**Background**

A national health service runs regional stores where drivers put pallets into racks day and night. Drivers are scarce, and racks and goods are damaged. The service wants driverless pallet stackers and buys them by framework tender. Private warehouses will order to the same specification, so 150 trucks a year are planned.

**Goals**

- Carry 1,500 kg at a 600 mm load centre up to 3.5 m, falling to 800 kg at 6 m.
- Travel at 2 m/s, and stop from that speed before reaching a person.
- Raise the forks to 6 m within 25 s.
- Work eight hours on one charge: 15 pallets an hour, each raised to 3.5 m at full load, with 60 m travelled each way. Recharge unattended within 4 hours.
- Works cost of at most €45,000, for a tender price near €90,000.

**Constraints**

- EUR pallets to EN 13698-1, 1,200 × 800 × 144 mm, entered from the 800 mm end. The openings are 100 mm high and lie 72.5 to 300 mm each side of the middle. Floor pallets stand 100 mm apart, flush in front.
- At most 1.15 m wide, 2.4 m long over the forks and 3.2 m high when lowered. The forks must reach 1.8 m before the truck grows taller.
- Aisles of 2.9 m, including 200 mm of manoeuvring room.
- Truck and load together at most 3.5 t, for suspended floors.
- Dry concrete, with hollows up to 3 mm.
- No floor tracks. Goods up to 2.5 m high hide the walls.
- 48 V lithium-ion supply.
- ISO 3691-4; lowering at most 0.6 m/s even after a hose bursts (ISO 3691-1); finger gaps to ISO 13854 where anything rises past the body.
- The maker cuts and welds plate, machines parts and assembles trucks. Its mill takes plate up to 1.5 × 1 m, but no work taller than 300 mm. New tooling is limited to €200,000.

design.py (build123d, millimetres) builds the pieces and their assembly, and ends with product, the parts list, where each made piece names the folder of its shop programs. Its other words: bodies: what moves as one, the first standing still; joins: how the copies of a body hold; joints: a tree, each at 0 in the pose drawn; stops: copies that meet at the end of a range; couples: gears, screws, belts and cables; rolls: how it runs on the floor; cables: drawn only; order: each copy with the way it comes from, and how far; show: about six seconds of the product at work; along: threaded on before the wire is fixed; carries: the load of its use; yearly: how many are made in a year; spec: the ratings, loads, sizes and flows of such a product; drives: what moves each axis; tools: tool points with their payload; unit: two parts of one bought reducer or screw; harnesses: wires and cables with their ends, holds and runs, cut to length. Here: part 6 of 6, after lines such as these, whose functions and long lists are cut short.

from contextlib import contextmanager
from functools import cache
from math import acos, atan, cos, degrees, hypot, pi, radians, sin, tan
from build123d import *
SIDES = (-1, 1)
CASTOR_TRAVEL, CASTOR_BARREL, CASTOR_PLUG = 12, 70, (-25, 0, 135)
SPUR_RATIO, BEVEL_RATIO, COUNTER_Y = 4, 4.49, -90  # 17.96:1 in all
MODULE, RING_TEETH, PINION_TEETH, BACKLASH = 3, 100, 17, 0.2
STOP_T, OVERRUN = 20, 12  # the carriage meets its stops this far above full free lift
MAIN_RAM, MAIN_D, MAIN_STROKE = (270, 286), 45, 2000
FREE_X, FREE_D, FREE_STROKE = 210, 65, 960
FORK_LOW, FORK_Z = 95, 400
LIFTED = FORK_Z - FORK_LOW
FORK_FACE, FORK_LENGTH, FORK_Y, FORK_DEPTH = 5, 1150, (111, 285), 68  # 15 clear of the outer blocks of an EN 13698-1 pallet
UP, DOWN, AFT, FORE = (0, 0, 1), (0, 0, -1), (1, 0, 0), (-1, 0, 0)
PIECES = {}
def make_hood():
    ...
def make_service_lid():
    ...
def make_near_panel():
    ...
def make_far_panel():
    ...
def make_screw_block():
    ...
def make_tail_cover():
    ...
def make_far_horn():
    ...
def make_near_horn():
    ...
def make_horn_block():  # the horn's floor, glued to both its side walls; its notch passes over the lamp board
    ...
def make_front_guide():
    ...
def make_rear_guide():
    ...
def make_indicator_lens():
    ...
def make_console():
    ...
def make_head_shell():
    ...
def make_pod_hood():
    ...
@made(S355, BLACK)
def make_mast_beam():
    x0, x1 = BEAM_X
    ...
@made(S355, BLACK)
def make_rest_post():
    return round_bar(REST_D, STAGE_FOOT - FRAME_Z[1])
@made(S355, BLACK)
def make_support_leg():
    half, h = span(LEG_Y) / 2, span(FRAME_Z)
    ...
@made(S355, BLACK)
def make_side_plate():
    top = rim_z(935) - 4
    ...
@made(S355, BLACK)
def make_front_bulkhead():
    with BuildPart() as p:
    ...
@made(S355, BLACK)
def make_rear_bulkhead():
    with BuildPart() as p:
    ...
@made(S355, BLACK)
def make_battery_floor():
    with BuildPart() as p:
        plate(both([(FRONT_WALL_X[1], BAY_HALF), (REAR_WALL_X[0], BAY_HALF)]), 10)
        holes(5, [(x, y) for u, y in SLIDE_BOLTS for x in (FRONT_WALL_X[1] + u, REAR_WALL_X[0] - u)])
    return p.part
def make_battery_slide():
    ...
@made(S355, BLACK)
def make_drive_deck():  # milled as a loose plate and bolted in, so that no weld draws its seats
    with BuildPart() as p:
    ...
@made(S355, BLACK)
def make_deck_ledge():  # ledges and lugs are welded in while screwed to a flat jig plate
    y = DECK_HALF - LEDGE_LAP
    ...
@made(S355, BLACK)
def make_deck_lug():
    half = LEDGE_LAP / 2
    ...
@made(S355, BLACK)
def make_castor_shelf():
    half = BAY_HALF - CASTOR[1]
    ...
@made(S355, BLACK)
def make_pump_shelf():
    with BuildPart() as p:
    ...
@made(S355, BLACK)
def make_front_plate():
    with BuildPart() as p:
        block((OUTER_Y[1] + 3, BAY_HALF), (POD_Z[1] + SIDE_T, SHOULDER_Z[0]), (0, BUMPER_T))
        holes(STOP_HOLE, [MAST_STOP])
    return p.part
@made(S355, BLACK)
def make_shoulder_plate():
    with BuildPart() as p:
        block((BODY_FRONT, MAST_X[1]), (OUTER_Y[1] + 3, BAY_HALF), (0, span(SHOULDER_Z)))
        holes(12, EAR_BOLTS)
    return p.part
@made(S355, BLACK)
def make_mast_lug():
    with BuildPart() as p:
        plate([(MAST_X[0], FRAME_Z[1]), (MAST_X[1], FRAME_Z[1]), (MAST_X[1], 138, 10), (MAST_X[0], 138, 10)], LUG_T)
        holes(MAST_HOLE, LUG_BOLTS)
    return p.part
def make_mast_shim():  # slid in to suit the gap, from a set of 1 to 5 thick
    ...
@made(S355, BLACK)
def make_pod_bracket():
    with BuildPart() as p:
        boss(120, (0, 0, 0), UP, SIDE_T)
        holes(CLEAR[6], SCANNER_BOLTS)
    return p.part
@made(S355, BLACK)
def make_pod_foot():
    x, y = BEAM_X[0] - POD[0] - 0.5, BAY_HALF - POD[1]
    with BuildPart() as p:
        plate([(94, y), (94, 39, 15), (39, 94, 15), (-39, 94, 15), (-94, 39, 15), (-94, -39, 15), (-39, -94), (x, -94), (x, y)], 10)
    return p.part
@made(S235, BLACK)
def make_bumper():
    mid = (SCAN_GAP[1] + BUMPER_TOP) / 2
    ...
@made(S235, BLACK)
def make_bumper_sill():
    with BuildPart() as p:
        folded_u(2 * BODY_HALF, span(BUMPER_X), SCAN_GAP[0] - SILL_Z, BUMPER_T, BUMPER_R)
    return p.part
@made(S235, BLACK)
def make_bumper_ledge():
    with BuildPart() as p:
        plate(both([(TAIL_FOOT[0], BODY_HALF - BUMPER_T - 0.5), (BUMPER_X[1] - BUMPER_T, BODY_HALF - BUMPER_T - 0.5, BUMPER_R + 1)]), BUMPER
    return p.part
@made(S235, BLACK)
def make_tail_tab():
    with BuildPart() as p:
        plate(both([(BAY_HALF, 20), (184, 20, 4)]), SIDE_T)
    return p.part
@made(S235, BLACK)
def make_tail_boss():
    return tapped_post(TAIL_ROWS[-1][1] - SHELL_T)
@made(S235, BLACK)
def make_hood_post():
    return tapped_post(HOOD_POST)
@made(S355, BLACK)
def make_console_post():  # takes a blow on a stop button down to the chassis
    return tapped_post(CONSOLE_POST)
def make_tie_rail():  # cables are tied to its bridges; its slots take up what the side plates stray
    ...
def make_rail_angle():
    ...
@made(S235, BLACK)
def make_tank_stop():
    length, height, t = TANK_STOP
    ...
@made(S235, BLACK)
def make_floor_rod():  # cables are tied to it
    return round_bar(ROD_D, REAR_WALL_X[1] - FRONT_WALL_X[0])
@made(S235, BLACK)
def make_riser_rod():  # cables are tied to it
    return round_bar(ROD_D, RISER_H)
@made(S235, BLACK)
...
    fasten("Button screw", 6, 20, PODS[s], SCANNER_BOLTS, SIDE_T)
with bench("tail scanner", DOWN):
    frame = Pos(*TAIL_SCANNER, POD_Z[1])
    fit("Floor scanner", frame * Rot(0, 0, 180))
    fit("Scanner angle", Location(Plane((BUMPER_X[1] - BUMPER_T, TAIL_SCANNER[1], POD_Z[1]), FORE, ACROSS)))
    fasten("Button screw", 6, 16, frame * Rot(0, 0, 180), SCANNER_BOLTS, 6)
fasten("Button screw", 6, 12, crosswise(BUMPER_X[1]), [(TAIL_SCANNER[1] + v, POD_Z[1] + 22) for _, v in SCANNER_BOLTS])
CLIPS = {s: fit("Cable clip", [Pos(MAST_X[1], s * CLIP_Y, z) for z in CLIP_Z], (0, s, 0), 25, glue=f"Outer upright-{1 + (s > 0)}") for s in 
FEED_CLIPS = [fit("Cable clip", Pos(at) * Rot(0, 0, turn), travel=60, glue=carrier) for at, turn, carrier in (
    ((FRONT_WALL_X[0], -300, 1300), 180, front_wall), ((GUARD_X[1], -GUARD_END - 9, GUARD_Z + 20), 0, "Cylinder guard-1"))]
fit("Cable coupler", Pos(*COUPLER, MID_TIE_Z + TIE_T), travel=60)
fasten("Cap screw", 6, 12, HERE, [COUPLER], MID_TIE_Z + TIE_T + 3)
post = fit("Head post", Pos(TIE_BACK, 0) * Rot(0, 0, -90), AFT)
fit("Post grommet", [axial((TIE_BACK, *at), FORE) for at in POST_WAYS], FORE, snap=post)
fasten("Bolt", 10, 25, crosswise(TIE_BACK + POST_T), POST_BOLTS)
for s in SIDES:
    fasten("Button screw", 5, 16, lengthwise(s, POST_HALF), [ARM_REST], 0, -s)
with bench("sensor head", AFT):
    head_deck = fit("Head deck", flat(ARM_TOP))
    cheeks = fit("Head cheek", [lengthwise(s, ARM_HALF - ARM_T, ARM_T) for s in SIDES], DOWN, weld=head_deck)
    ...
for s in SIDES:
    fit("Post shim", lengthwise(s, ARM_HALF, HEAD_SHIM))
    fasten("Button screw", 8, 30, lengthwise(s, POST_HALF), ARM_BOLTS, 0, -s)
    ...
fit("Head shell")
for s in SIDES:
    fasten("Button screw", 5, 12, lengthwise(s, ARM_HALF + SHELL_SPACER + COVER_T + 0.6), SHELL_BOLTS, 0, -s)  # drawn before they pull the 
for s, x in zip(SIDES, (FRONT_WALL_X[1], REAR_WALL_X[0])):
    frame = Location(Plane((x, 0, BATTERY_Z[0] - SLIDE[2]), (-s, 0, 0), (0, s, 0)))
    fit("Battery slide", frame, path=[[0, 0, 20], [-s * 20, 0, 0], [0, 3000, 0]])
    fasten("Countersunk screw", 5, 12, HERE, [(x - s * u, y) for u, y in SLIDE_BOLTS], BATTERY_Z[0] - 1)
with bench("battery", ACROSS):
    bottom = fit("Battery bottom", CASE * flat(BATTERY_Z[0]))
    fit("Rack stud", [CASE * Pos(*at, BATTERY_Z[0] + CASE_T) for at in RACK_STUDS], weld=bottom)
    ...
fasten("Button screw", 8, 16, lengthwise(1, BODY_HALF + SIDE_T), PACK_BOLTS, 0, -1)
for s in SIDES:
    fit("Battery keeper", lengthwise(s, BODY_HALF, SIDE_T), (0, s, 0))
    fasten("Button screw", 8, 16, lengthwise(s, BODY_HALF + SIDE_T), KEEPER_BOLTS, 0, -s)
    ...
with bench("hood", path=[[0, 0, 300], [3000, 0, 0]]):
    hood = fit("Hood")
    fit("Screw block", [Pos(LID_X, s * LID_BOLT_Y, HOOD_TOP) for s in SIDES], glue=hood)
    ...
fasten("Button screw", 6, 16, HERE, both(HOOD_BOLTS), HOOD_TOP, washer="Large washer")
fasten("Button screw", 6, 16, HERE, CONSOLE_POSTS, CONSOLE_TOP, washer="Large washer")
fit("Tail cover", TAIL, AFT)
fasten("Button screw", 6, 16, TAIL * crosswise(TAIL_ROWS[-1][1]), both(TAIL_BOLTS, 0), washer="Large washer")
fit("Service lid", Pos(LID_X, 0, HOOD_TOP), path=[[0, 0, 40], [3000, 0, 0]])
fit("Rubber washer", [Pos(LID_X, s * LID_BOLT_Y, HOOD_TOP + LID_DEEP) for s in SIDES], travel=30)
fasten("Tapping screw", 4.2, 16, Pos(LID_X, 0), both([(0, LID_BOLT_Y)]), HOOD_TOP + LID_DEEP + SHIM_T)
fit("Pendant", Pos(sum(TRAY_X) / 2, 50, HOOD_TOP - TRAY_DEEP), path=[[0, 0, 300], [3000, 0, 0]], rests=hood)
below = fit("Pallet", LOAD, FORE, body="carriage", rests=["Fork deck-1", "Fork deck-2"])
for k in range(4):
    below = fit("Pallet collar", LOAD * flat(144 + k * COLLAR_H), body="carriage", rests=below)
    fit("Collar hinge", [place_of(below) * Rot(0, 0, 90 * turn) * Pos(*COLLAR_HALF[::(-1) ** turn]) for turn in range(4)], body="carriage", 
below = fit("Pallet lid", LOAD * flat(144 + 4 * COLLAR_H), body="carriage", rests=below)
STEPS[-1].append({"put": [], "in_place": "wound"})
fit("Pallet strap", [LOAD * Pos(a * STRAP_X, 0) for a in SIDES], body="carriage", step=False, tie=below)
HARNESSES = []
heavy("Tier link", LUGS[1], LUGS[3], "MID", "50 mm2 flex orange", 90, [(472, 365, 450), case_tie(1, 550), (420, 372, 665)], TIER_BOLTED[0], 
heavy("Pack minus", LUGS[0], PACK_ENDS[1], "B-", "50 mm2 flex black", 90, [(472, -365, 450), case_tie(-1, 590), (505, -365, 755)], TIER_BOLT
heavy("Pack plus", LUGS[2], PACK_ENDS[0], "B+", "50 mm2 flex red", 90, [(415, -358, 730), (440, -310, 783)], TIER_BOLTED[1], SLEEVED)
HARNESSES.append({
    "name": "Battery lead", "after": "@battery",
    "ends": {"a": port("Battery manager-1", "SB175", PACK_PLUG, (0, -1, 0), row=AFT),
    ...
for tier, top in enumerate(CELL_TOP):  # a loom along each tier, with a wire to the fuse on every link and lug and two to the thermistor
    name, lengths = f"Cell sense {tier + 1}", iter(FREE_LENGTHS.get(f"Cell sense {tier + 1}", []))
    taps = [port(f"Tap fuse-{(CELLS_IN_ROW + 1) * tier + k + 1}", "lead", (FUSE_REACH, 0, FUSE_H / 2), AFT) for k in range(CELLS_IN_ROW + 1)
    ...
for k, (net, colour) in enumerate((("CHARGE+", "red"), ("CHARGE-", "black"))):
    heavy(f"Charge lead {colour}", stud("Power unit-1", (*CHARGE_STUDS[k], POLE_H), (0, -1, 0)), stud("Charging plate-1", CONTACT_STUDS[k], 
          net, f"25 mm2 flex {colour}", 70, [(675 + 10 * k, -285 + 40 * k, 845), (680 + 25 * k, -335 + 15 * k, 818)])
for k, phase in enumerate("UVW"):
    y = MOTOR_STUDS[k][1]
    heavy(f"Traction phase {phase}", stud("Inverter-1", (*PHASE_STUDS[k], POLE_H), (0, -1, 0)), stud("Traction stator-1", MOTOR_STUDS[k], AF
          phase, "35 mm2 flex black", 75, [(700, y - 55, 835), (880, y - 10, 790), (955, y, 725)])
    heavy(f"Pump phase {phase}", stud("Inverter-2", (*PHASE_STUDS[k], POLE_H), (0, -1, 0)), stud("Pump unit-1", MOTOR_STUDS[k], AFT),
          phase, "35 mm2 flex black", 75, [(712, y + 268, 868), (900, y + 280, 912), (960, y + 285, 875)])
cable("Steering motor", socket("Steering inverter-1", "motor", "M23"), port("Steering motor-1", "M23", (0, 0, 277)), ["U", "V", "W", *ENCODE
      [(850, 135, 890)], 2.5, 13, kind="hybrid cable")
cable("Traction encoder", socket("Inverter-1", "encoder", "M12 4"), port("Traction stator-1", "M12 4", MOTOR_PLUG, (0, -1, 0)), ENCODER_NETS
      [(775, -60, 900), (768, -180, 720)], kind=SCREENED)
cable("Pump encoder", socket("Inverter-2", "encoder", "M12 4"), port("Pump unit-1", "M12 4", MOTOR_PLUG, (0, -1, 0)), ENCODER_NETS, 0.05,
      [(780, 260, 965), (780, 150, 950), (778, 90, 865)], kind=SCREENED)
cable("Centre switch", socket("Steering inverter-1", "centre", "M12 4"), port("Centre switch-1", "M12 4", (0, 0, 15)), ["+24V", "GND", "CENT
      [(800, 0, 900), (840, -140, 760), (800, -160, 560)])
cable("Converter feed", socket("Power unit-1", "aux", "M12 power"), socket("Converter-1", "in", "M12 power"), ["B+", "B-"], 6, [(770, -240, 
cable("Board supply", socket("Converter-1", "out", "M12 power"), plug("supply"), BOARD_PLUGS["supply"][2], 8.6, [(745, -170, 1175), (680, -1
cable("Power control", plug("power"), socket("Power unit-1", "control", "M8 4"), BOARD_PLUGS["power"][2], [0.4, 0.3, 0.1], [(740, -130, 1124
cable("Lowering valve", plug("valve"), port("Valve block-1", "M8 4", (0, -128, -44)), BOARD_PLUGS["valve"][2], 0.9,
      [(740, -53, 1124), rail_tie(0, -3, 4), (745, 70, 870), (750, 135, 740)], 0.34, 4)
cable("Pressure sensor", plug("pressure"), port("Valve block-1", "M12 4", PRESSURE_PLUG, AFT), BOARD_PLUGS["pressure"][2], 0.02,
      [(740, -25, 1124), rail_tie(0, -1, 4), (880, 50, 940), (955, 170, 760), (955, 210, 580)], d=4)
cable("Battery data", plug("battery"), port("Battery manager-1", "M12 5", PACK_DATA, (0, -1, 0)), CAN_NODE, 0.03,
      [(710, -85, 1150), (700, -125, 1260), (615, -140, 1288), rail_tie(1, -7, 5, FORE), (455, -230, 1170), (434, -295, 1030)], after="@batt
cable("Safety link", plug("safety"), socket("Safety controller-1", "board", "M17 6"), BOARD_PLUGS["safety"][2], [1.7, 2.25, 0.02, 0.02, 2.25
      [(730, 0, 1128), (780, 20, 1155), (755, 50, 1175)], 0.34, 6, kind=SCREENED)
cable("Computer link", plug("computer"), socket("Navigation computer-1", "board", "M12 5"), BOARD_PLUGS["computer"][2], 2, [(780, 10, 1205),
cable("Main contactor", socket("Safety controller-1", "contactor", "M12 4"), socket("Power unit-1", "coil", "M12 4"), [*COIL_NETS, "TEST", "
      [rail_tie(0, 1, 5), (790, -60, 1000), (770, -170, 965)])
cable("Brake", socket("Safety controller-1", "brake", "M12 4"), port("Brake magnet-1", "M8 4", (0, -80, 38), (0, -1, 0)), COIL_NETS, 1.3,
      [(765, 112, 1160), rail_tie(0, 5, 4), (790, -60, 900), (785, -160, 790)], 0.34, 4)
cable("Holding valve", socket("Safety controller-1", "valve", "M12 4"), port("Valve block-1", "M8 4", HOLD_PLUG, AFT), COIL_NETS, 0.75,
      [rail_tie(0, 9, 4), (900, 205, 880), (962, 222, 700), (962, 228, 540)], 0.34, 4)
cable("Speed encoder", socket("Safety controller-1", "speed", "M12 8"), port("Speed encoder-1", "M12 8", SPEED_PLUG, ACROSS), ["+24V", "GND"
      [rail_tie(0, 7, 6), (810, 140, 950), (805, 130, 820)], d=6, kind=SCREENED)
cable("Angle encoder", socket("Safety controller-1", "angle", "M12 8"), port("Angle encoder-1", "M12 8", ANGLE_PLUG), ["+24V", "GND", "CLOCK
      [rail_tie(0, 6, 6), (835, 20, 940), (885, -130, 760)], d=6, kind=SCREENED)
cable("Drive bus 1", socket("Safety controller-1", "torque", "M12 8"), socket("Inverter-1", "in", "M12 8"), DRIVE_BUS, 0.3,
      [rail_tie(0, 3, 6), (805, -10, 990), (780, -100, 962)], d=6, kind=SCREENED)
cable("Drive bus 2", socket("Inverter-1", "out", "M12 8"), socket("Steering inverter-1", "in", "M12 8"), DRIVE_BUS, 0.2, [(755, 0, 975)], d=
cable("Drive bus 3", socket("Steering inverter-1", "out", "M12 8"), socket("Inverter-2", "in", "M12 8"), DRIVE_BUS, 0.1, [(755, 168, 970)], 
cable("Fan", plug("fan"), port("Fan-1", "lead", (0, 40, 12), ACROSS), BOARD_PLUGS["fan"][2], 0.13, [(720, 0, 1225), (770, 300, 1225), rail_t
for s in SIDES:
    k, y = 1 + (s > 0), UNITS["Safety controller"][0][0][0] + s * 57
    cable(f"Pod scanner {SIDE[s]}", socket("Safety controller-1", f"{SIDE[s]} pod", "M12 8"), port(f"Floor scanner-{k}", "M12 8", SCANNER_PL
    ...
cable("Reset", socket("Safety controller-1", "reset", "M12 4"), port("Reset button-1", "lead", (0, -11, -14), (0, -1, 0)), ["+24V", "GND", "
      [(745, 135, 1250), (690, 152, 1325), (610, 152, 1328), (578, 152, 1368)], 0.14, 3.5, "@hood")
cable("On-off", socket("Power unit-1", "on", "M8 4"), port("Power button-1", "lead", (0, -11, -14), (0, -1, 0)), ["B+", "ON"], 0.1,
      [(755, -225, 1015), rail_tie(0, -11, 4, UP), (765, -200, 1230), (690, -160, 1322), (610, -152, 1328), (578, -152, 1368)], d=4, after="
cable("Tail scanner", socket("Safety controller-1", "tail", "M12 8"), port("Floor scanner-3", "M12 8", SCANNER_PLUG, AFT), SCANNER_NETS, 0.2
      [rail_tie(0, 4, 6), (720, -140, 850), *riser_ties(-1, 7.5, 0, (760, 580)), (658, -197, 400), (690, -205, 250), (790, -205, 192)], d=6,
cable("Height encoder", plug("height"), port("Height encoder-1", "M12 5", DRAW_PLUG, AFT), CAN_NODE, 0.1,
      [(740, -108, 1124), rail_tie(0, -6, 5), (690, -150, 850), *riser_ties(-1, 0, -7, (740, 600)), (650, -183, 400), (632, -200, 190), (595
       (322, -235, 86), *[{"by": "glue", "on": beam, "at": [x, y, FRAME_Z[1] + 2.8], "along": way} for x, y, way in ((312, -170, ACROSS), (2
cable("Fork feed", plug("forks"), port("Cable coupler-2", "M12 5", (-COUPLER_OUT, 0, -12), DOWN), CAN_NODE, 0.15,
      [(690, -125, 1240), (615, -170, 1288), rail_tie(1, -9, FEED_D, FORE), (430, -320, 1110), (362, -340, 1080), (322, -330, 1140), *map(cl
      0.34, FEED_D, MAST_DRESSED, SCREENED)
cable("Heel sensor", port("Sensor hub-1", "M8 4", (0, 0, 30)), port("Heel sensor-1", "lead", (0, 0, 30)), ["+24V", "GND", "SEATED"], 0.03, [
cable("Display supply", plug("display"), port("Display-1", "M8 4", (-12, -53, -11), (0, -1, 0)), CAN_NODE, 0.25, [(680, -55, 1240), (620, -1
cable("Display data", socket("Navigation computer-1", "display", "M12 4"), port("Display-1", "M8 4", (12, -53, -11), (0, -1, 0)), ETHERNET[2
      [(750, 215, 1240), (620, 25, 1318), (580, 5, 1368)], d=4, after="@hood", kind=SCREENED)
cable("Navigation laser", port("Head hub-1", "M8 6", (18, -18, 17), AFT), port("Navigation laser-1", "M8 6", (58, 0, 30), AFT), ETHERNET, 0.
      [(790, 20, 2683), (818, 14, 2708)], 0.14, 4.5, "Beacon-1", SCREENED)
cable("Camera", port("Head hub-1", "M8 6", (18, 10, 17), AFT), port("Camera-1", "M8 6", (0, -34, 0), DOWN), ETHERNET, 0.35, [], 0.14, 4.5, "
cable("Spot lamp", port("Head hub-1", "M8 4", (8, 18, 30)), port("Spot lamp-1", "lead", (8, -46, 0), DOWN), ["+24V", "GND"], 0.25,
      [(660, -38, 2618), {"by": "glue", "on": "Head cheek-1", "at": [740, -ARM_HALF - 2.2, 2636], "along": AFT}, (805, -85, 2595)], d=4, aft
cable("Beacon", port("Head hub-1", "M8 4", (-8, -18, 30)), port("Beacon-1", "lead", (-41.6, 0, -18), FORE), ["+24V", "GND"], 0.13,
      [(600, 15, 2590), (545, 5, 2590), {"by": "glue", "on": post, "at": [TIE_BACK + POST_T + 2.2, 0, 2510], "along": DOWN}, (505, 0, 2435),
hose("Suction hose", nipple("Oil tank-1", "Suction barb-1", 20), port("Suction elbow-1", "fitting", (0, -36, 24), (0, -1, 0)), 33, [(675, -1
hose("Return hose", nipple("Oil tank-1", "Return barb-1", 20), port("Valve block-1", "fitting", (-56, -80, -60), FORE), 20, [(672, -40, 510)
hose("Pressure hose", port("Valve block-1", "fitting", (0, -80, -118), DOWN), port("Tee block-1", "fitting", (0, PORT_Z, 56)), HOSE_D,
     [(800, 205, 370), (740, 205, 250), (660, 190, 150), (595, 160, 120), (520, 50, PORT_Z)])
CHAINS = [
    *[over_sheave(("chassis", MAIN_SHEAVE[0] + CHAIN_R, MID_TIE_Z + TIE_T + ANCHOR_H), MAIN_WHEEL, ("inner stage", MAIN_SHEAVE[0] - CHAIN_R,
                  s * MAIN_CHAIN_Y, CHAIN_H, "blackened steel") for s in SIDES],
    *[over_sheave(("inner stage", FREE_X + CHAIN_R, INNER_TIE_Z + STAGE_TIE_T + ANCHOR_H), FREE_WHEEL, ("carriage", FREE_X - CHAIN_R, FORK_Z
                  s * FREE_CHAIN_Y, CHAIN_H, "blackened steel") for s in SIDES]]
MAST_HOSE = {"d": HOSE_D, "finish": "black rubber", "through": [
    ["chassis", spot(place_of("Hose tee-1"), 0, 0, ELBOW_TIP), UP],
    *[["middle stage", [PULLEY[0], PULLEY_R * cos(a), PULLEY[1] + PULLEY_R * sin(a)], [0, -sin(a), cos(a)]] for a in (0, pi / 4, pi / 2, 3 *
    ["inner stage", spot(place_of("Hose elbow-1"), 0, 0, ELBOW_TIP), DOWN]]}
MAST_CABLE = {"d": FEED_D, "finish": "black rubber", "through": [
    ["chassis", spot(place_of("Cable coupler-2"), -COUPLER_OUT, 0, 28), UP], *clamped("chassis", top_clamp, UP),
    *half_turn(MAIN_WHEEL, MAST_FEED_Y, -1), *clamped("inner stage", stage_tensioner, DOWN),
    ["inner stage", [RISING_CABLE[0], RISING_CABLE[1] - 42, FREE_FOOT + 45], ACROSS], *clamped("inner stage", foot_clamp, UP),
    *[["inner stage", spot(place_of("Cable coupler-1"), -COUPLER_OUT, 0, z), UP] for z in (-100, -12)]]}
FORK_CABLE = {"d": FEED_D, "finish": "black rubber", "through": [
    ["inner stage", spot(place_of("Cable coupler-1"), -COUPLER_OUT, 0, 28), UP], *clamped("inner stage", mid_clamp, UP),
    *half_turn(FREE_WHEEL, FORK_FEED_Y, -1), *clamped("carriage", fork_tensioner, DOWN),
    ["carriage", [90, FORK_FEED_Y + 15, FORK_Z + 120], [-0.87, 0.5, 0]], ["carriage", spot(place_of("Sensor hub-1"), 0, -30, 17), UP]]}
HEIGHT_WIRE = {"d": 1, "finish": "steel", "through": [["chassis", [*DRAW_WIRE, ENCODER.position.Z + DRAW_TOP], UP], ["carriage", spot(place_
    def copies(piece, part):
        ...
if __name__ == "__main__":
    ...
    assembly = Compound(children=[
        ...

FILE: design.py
        *copies("Castor wheel", make_castor_wheel()),  # Castor wheel
        *copies("Cap screw M10x20", make_fastener("Cap screw", 10, 20)),  # Cap screw M10x20
        *copies("Gearbox case", make_gearbox_case()),  # Gearbox case
        *copies("Gearbox axle", make_gearbox_axle()),  # Gearbox axle
        *copies("Gearbox countershaft", make_gearbox_countershaft()),  # Gearbox countershaft
        *copies("Input seal", make_input_seal()),  # Input seal
        *copies("Drive rim", make_drive_rim()),  # Drive rim
        *copies("Drive tyre", make_drive_tyre()),  # Drive tyre
        *copies("Bolt M12x35", make_fastener("Bolt", 12, 35)),  # Bolt M12x35
        *copies("Ring gear", make_ring_gear()),  # Ring gear
        *copies("Slewing inner", make_slewing_inner()),  # Slewing inner
        *copies("Slewing outer", make_slewing_outer()),  # Slewing outer
        *copies("Cap screw M10x60", make_fastener("Cap screw", 10, 60)),  # Cap screw M10x60
        *copies("Cap screw M10x45", make_fastener("Cap screw", 10, 45)),  # Cap screw M10x45
        *copies("Steering motor", make_steering_motor()),  # Steering motor
        *copies("Steering shaft", make_steering_shaft()),  # Steering shaft
        *copies("Steering pinion", make_steering_pinion()),  # Steering pinion
        *copies("Large washer", make_large_washer()),  # Large washer
        *copies("Button screw M6x16", make_fastener("Button screw", 6, 16)),  # Button screw M6x16
        *copies("Cap screw M8x25", make_fastener("Cap screw", 8, 25)),  # Cap screw M8x25
        *copies("Pinion guard", make_pinion_guard()),  # Pinion guard
        *copies("Guard sleeve", make_guard_sleeve()),  # Guard sleeve
        *copies("Button screw M8x12", make_fastener("Button screw", 8, 12)),  # Button screw M8x12
        *copies("Centre switch", make_centre_switch()),  # Centre switch
        *copies("Angle encoder", make_angle_encoder()),  # Angle encoder
        *copies("Encoder pinion", make_encoder_pinion()),  # Encoder pinion
        *copies("Cap screw M6x16", make_fastener("Cap screw", 6, 16)),  # Cap screw M6x16
        *copies("Pump unit", make_pump_unit()),  # Pump unit
        *copies("Cap screw M10x25", make_fastener("Cap screw", 10, 25)),  # Cap screw M10x25
        *copies("Suction elbow", make_suction_elbow()),  # Suction elbow
        *copies("Valve block", make_valve_block()),  # Valve block
        *copies("Cap screw M8x70", make_fastener("Cap screw", 8, 70)),  # Cap screw M8x70
        *copies("Tank pad", make_tank_pad()),  # Tank pad
        *copies("Oil tank", make_oil_tank()),  # Oil tank
        *copies("Suction barb", make_suction_barb()),  # Suction barb
        *copies("Return barb", make_return_barb()),  # Return barb
        *copies("Filler cap", make_filler_cap()),  # Filler cap
        *copies("Stud M8x420", make_fastener("Stud", 8, 420)),  # Stud M8x420
        *copies("Stud sleeve", make_stud_sleeve()),  # Stud sleeve
        *copies("Tank bar", make_tank_bar()),  # Tank bar
        *copies("Lock nut M8", make_fastener("Lock nut", 8)),  # Lock nut M8
        *copies("Traction stator", make_traction_stator()),  # Traction stator
        *copies("Traction rotor", make_traction_rotor()),  # Traction rotor
        *copies("Gearbox pinion", make_gearbox_pinion()),  # Gearbox pinion
        *copies("Cap screw M8x30", make_fastener("Cap screw", 8, 30)),  # Cap screw M8x30
        *copies("Brake magnet", make_brake_magnet()),  # Brake magnet
        *copies("Brake disc", make_brake_disc()),  # Brake disc
        *copies("Cap screw M6x65", make_fastener("Cap screw", 6, 65)),  # Cap screw M6x65
        *copies("Speed encoder", make_speed_encoder()),  # Speed encoder
        *copies("Encoder hub", make_encoder_hub()),  # Encoder hub
        *copies("Cap screw M4x10", make_fastener("Cap screw", 4, 10)),  # Cap screw M4x10
        *copies("Cap screw M3x12", make_fastener("Cap screw", 3, 12)),  # Cap screw M3x12
        *copies("Controller plate", make_controller_plate()),  # Controller plate
        *copies("Power unit", make_power_unit()),  # Power unit
        *copies("Cap screw M5x12", make_fastener("Cap screw", 5, 12)),  # Cap screw M5x12
        *copies("Inverter", make_inverter()),  # Inverter

        *copies("Steering inverter", make_steering_inverter()),  # Steering inverter
        *copies("Converter", make_converter()),  # Converter
        *copies("Safety controller", make_safety_controller()),  # Safety controller
        *copies("Navigation computer", make_navigation_computer()),  # Navigation computer
        *copies("Plus bar", make_plus_bar()),  # Plus bar
        *copies("Bar washer", make_bar_washer()),  # Bar washer
        *copies("Bolt M8x20", make_fastener("Bolt", 8, 20)),  # Bolt M8x20
        *copies("Minus bar", make_minus_bar()),  # Minus bar
        *copies("Board spacer", make_board_spacer()),  # Board spacer
        *copies("Interface board", make_interface_board()),  # Interface board
        *copies("Cap screw M3x6", make_fastener("Cap screw", 3, 6)),  # Cap screw M3x6
        *copies("Charging plate", make_charging_plate()),  # Charging plate
        *copies("Stop ring", make_stop_ring()),  # Stop ring
        *copies("Stop button", make_stop_button()),  # Stop button
        *copies("Button nut", make_button_nut()),  # Button nut
        *copies("Fan", make_fan()),  # Fan
        *copies("Rail angle", make_rail_angle()),  # Rail angle
        *copies("Button screw M4x12", make_fastener("Button screw", 4, 12)),  # Button screw M4x12
        *copies("Tie rail", make_tie_rail()),  # Tie rail
        *copies("Cap screw M5x10", make_fastener("Cap screw", 5, 10)),  # Cap screw M5x10
        *copies("Tee block", make_tee_block()),  # Tee block
        *copies("Cap screw M6x45", make_fastener("Cap screw", 6, 45)),  # Cap screw M6x45
        *copies("Height encoder", make_height_encoder()),  # Height encoder
        *copies("Stage upright", make_stage_upright()),  # Stage upright
        *copies("Stage stub", make_stage_stub()),  # Stage stub
        *copies("Carriage stop", make_carriage_stop()),  # Carriage stop
        *copies("Inner foot tie", make_inner_foot_tie()),  # Inner foot tie
        *copies("Inner mid tie", make_inner_mid_tie()),  # Inner mid tie
        *copies("Inner top tie", make_inner_top_tie()),  # Inner top tie
        *copies("Clamp post", make_clamp_post()),  # Clamp post
        *copies("Roller shim", make_roller_shim()),  # Roller shim
        *copies("Roller inner", make_roller_inner()),  # Roller inner
        *copies("Mast roller", make_mast_roller()),  # Mast roller
        *copies("Thrust pad", make_thrust_pad()),  # Thrust pad
        *copies("Free base", make_free_base()),  # Free base
        *copies("Free tube", make_free_tube()),  # Free tube
        *copies("Cylinder lug", make_cylinder_lug()),  # Cylinder lug
        *copies("Free head", make_free_head()),  # Free head
        *copies("Port boss", make_port_boss()),  # Port boss
        *copies("Free plunger", make_free_plunger()),  # Free plunger
        *copies("Free piston", make_free_piston()),  # Free piston
        *copies("Bolt M16x50", make_fastener("Bolt", 16, 50)),  # Bolt M16x50
        *copies("Free gland", make_free_gland()),  # Free gland
        *copies("Free gland ring", make_free_gland_ring()),  # Free gland ring
        *copies("Free seal", make_free_seal()),  # Free seal
        *copies("Free wiper", make_free_wiper()),  # Free wiper
        *copies("Transfer coupling", make_transfer_coupling()),  # Transfer coupling
        *copies("Bleed plug", make_bleed_plug()),  # Bleed plug
        *copies("Crosshead plate", make_crosshead_plate()),  # Crosshead plate
        *copies("Crosshead cheek", make_crosshead_cheek()),  # Crosshead cheek
        *copies("Free keeper", make_free_keeper()),  # Free keeper
        *copies("Bolt M16x40", make_fastener("Bolt", 16, 40)),  # Bolt M16x40
        *copies("Sheave shim", make_sheave_shim()),  # Sheave shim
        *copies("Sheave", make_sheave()),  # Sheave
        *copies("Sheave bearing outer", make_sheave_bearing_outer()),  # Sheave bearing outer
        *copies("Sheave bearing inner", make_sheave_bearing_inner()),  # Sheave bearing inner
        *copies("Crosshead axle", make_crosshead_axle()),  # Crosshead axle
        *copies("Circlip", make_circlip()),  # Circlip
        *copies("Bolt M10x50", make_fastener("Bolt", 10, 50)),  # Bolt M10x50
        *copies("Bolt M10x30", make_fastener("Bolt", 10, 30)),  # Bolt M10x30
        *copies("Chain anchor", make_chain_anchor()),  # Chain anchor
        *copies("Thin nut M16", make_fastener("Thin nut", 16)),  # Thin nut M16
        *copies("Nut M16", make_fastener("Nut", 16)),  # Nut M16
        *copies("Cable clamp", make_cable_clamp()),  # Cable clamp
        *copies("Cap screw M6x12", make_fastener("Cap screw", 6, 12)),  # Cap screw M6x12
        *copies("Cable coupler", make_cable_coupler()),  # Cable coupler
        *copies("Wire eye", make_wire_eye()),  # Wire eye
        *copies("Cable spring", make_cable_spring()),  # Cable spring
        *copies("Back plate", make_back_plate()),  # Back plate
        *copies("Inner cheek", make_inner_cheek()),  # Inner cheek
        *copies("Fork deck", make_fork_deck()),  # Fork deck
        *copies("Outer cheek", make_outer_cheek()),  # Outer cheek
        *copies("Anchor bar", make_anchor_bar()),  # Anchor bar
        *copies("Carriage cap", make_carriage_cap()),  # Carriage cap
        *copies("Button screw M10x16", make_fastener("Button screw", 10, 16)),  # Button screw M10x16
        *copies("Tip sensor", make_tip_sensor()),  # Tip sensor
        *copies("Countersunk screw M4x12", make_fastener("Countersunk screw", 4, 12)),  # Countersunk screw M4x12
        *copies("Heel sensor", make_heel_sensor()),  # Heel sensor
        *copies("Sensor hub", make_sensor_hub()),  # Sensor hub
        *copies("Middle foot tie", make_middle_foot_tie()),  # Middle foot tie
        *copies("Middle top tie", make_middle_top_tie()),  # Middle top tie
        *copies("Sheave cheek", make_sheave_cheek()),  # Sheave cheek
        *copies("Main keeper", make_main_keeper()),  # Main keeper
        *copies("Tie gusset", make_tie_gusset()),  # Tie gusset
        *copies("Pulley hanger", make_pulley_hanger()),  # Pulley hanger
        *copies("Outer upright", make_outer_upright()),  # Outer upright
        *copies("Outer mid tie", make_outer_mid_tie()),  # Outer mid tie
        *copies("Outer top tie", make_outer_top_tie()),  # Outer top tie
        *copies("Cylinder guard", make_cylinder_guard()),  # Cylinder guard
        *copies("Mast ear", make_mast_ear()),  # Mast ear
        *copies("Sheave pin", make_sheave_pin()),  # Sheave pin
        *copies("Main base", make_main_base()),  # Main base
        *copies("Main tube", make_main_tube()),  # Main tube
        *copies("Main head", make_main_head()),  # Main head
        *copies("Main plunger", make_main_plunger()),  # Main plunger
        *copies("Main piston", make_main_piston()),  # Main piston
        *copies("Main gland", make_main_gland()),  # Main gland
        *copies("Main gland ring", make_main_gland_ring()),  # Main gland ring
        *copies("Main seal", make_main_seal()),  # Main seal
        *copies("Main wiper", make_main_wiper()),  # Main wiper
        *copies("Oil coupling", make_oil_coupling()),  # Oil coupling
        *copies("Head banjo", make_head_banjo()),  # Head banjo
        *copies("Cylinder hook", make_cylinder_hook()),  # Cylinder hook
        *copies("Cap screw M6x25", make_fastener("Cap screw", 6, 25)),  # Cap screw M6x25
        *copies("Bolt M16x65", make_fastener("Bolt", 16, 65)),  # Bolt M16x65
        *copies("Pulley pin", make_pulley_pin()),  # Pulley pin
        *copies("Hose pulley", make_hose_pulley()),  # Hose pulley
        *copies("Free pipe", make_free_pipe()),  # Free pipe
        *copies("Lower hose arm", make_lower_hose_arm()),  # Lower hose arm
        *copies("Hose elbow", make_hose_elbow()),  # Hose elbow
        *copies("Upper hose arm", make_upper_hose_arm()),  # Upper hose arm
        *copies("Hose tee", make_hose_tee()),  # Hose tee
        *copies("Cross pipe", make_cross_pipe()),  # Cross pipe
        *copies("Transfer pipe", make_transfer_pipe()),  # Transfer pipe
        *copies("Bolt M10x70", make_fastener("Bolt", 10, 70)),  # Bolt M10x70
        *copies("Mast shim", make_mast_shim()),  # Mast shim
        *copies("Bolt M12x30", make_fastener("Bolt", 12, 30)),  # Bolt M12x30
        *copies("Bolt M12x40", make_fastener("Bolt", 12, 40)),  # Bolt M12x40
        *copies("Pod hood", make_pod_hood()),  # Pod hood
        *copies("Floor scanner", make_floor_scanner()),  # Floor scanner
        *copies("Pod grommet", make_pod_grommet()),  # Pod grommet
        *copies("Button screw M6x20", make_fastener("Button screw", 6, 20)),  # Button screw M6x20
        *copies("Scanner angle", make_scanner_angle()),  # Scanner angle
        *copies("Button screw M6x12", make_fastener("Button screw", 6, 12)),  # Button screw M6x12
        *copies("Cable clip", make_cable_clip()),  # Cable clip
        *copies("Head post", make_head_post()),  # Head post
        *copies("Post grommet", make_post_grommet()),  # Post grommet
        *copies("Bolt M10x25", make_fastener("Bolt", 10, 25)),  # Bolt M10x25
        *copies("Button screw M5x16", make_fastener("Button screw", 5, 16)),  # Button screw M5x16
        *copies("Head deck", make_head_deck()),  # Head deck
        *copies("Head cheek", make_head_cheek()),  # Head cheek
        *copies("Head end", make_head_end()),  # Head end
        *copies("Navigation laser", make_navigation_laser()),  # Navigation laser
        *copies("Laser window", make_laser_window()),  # Laser window
        *copies("Head hub", make_head_hub()),  # Head hub
        *copies("Camera", make_camera()),  # Camera
        *copies("Spot lamp", make_spot_lamp()),  # Spot lamp
        *copies("Spot lens", make_spot_lens()),  # Spot lens
        *copies("Obstacle scanner", make_obstacle_scanner()),  # Obstacle scanner
        *copies("Scanner shim", make_scanner_shim()),  # Scanner shim
        *copies("Cap screw M5x16", make_fastener("Cap screw", 5, 16)),  # Cap screw M5x16
        *copies("Stud M8x225", make_fastener("Stud", 8, 225)),  # Stud M8x225
        *copies("Beacon tube", make_beacon_tube()),  # Beacon tube
        *copies("Beacon", make_beacon()),  # Beacon
        *copies("Beacon lens", make_beacon_lens()),  # Beacon lens
        *copies("Post shim", make_post_shim()),  # Post shim
        *copies("Button screw M8x30", make_fastener("Button screw", 8, 30)),  # Button screw M8x30
        *copies("Ram apron", make_ram_apron()),  # Ram apron
        *copies("Mast tag", make_mast_tag()),  # Mast tag
        *copies("Lock nut M4", make_fastener("Lock nut", 4)),  # Lock nut M4
        *copies("Conduit clip", make_conduit_clip()),  # Conduit clip
        *copies("Countersunk screw M5x12", make_fastener("Countersunk screw", 5, 12)),  # Countersunk screw M5x12
        *copies("Shell spacer", make_shell_spacer()),  # Shell spacer
        *copies("Head shell", make_head_shell()),  # Head shell
        *copies("Button screw M5x12", make_fastener("Button screw", 5, 12)),  # Button screw M5x12
        *copies("Battery slide", make_battery_slide()),  # Battery slide
        *copies("Battery bottom", make_battery_bottom()),  # Battery bottom
        *copies("Rack stud", make_rack_stud()),  # Rack stud
        *copies("Battery side", make_battery_side()),  # Battery side
        *copies("Battery end", make_battery_end()),  # Battery end
        *copies("Battery stop", make_battery_stop()),  # Battery stop
        *copies("Rack base", make_rack_base()),  # Rack base
        *copies("Lower module end", make_lower_module_end()),  # Lower module end
        *copies("Rack stay", make_rack_stay()),  # Rack stay
        *copies("Tier liner", make_tier_liner()),  # Tier liner
        *copies("Cell pad", make_cell_pad()),  # Cell pad
        *copies("Cell", make_cell()),  # Cell
        *copies("Cell separator", make_cell_separator()),  # Cell separator
        *copies("Thermistor", make_thermistor()),  # Thermistor
        *copies("Cell link", make_cell_link()),  # Cell link
        *copies("Pole lug", make_pole_lug()),  # Pole lug
        *copies("Tap fuse", make_tap_fuse()),  # Tap fuse
        *copies("Pole washer", make_pole_washer()),  # Pole washer
        *copies("Bolt M6x12", make_fastener("Bolt", 6, 12)),  # Bolt M6x12
        *copies("Module shelf", make_module_shelf()),  # Module shelf
        *copies("Upper module end", make_upper_module_end()),  # Upper module end
        *copies("Cell bar", make_cell_bar()),  # Cell bar
        *copies("Lid post", make_lid_post()),  # Lid post
        *copies("Battery manager", make_battery_manager()),  # Battery manager
        *copies("Rack washer", make_rack_washer()),  # Rack washer
        *copies("Tower gasket", make_tower_gasket()),  # Tower gasket
        *copies("Lid gasket", make_lid_gasket()),  # Lid gasket
        *copies("Battery lid", make_battery_lid()),  # Battery lid
        *copies("Battery lid end", make_battery_lid_end()),  # Battery lid end
        *copies("Lifting eye", make_lifting_eye()),  # Lifting eye
        *copies("Button screw M8x16", make_fastener("Button screw", 8, 16)),  # Button screw M8x16
        *copies("Battery keeper", make_battery_keeper()),  # Battery keeper
        *copies("Near panel", make_near_panel()),  # Near panel
        *copies("Screw block", make_screw_block()),  # Screw block
        *copies("Tapping screw 4.2x16", make_fastener("Tapping screw", 4.2, 16)),  # Tapping screw 4.2x16
        *copies("Far panel", make_far_panel()),  # Far panel
        *copies("Hood", make_hood()),  # Hood
        *copies("Lamp spacer", make_lamp_spacer()),  # Lamp spacer
        *copies("Nut M3", make_fastener("Nut", 3)),  # Nut M3
        *copies("Lamp board", make_lamp_board()),  # Lamp board
        *copies("Near horn", make_near_horn()),  # Near horn
        *copies("Horn block", make_horn_block()),  # Horn block
        *copies("Front guide", make_front_guide()),  # Front guide
        *copies("Rear guide", make_rear_guide()),  # Rear guide
        *copies("Indicator lens", make_indicator_lens()),  # Indicator lens
        *copies("Far horn", make_far_horn()),  # Far horn
        *copies("Console", make_console()),  # Console
        *copies("Power button", make_power_button()),  # Power button
        *copies("Reset button", make_reset_button()),  # Reset button
        *copies("Display", make_display()),  # Display
        *copies("Button screw M3x12", make_fastener("Button screw", 3, 12)),  # Button screw M3x12
        *copies("Lock nut M3", make_fastener("Lock nut", 3)),  # Lock nut M3
        *copies("Button screw M4x16", make_fastener("Button screw", 4, 16)),  # Button screw M4x16
        *copies("Tail cover", make_tail_cover()),  # Tail cover
        *copies("Service lid", make_service_lid()),  # Service lid
        *copies("Rubber washer", make_rubber_washer()),  # Rubber washer
        *copies("Pendant", make_pendant()),  # Pendant
        *copies("Pallet", make_pallet()),  # Pallet
        *copies("Pallet collar", make_pallet_collar()),  # Pallet collar
        *copies("Collar hinge", make_collar_hinge()),  # Collar hinge
        *copies("Pallet lid", make_pallet_lid()),  # Pallet lid
        *copies("Pallet strap", make_pallet_strap()),  # Pallet strap
    ])

product = {
    "name": "Driverless lithium-ion pallet stacker",
    "yearly": 150,
    "pieces": PIECES,

    "bodies": BODIES,
    "joins": JOINS,
    "joints": JOINTS,
    "stops": [
        {"joint": "main lift", "at": 0, "between": ["Main piston-1", "Main base-1"]},
        {"joint": "main lift", "at": MAIN_STROKE, "between": ["Main piston-1", "Main gland-1"]},
        {"joint": "free lift", "at": -RAM_UP, "between": ["Free piston-1", "Free base-1"]},
        {"joint": "free lift", "at": FREE_STROKE - RAM_UP, "between": ["Free piston-1", "Free gland-1"]},
        {"joint": "inner lift", "at": 0, "between": ["Inner foot tie-1", "Rest post-3"]},
        {"joint": "fork lift", "at": -LIFTED, "between": ["Inner cheek-1", "Rest post-1"]},
        {"joint": "fork lift", "at": 2 * FREE_STROKE - LIFTED + OVERRUN, "between": ["Inner cheek-1", "Carriage stop-1"]},
        *[{"joint": f"{SIDE[s]} castor spring", "at": at, "between": [f"Castor ram-{k}", f"Castor plate-{k}"]} for k, s in enumerate(SIDES, 1) for at in (0, CASTOR_TRAVEL)]],
    "couples": [
        {"follows": "inner lift", "drive": "main lift", "ratio": 1, "cable": True},
        {"follows": "fork lift", "drive": "free lift", "ratio": 2, "cable": True},
        {"follows": "steering pinion", "drive": "steering", "ratio": -RING_TEETH / PINION_TEETH, "between": ["Steering pinion-1", "Ring gear-1"]},
        {"follows": "encoder pinion", "drive": "steering", "ratio": -RING_TEETH / PINION_TEETH, "between": ["Encoder pinion-1", "Ring gear-1"]},
        {"follows": "countershaft", "drive": "traction", "ratio": BEVEL_RATIO, "between": ["Gearbox countershaft-1", "Gearbox axle-1"], "unit": True},
        {"follows": "traction rotor", "drive": "countershaft", "ratio": -SPUR_RATIO, "between": ["Gearbox pinion-1", "Gearbox countershaft-1"], "unit": True}],
    "drives": [  # the rams are rated at 125 bar and peak at the relief's 145 bar; the pump gives the free lift 24 l/min and the main lift 32
        {"joint": "traction", "by": ["Traction stator-1", "Traction rotor-1"], "rated": 180, "peak": 500, "speed": 900, "brake": True},
        {"joint": "steering", "by": ["Steering motor-1", "Steering shaft-1"], "rated": 320, "peak": 600, "speed": 90},
        {"joint": "free lift", "by": ["Free base-1", "Free plunger-1"], "rated": 41000, "peak": 48000, "speed": 120, "brake": True},
        {"joint": "main lift", "by": ["Main base-1", "Main plunger-1"], "rated": 39700, "peak": 46000, "speed": 165, "brake": True}],
    "tools": [{"on": "Fork deck-1", "at": [FORK_FACE - 600, 0, FORK_Z], "payload_kg": 1500}],
    "carries": [{"on": ["Fork deck-1", "Fork deck-2"], "newtons": 14700}],
    "rolls": {"along": FORE, "wheels": WHEELS, "driven_by": "traction"},
    "cables": [*CHAINS, MAST_HOSE, MAST_CABLE, FORK_CABLE, HEIGHT_WIRE],
    "harnesses": HARNESSES,
    "order": STEPS[0],
    "show": [
        {"move": {"traction": -400}, "seconds": 1.2},
        {"move": {"free lift": FREE_STROKE - RAM_UP}, "seconds": 1.2},
        {"move": {"main lift": 1100}, "seconds": 1.2},
        {"move": {"main lift": 0}, "seconds": 1},
        {"move": {"free lift": 0}, "seconds": 1},
        {"move": {"traction": 0}, "seconds": 1},
        {"move": {"steering": 90}, "seconds": 0.8}],
    "spec": {"grams": 1650000, "volts": 48,
             "flows": [{"of": "hydraulic oil", "bar": 145, "bore": 3, "open": {"main lift": 0},  # each main cylinder passes oil on to the free lift
                        "in": spot(place_of("Oil coupling-2"), 3.5, 0, 15), "out": spot(place_of("Head banjo-2"), 15, 0, BANJO_REACH)}]},
}
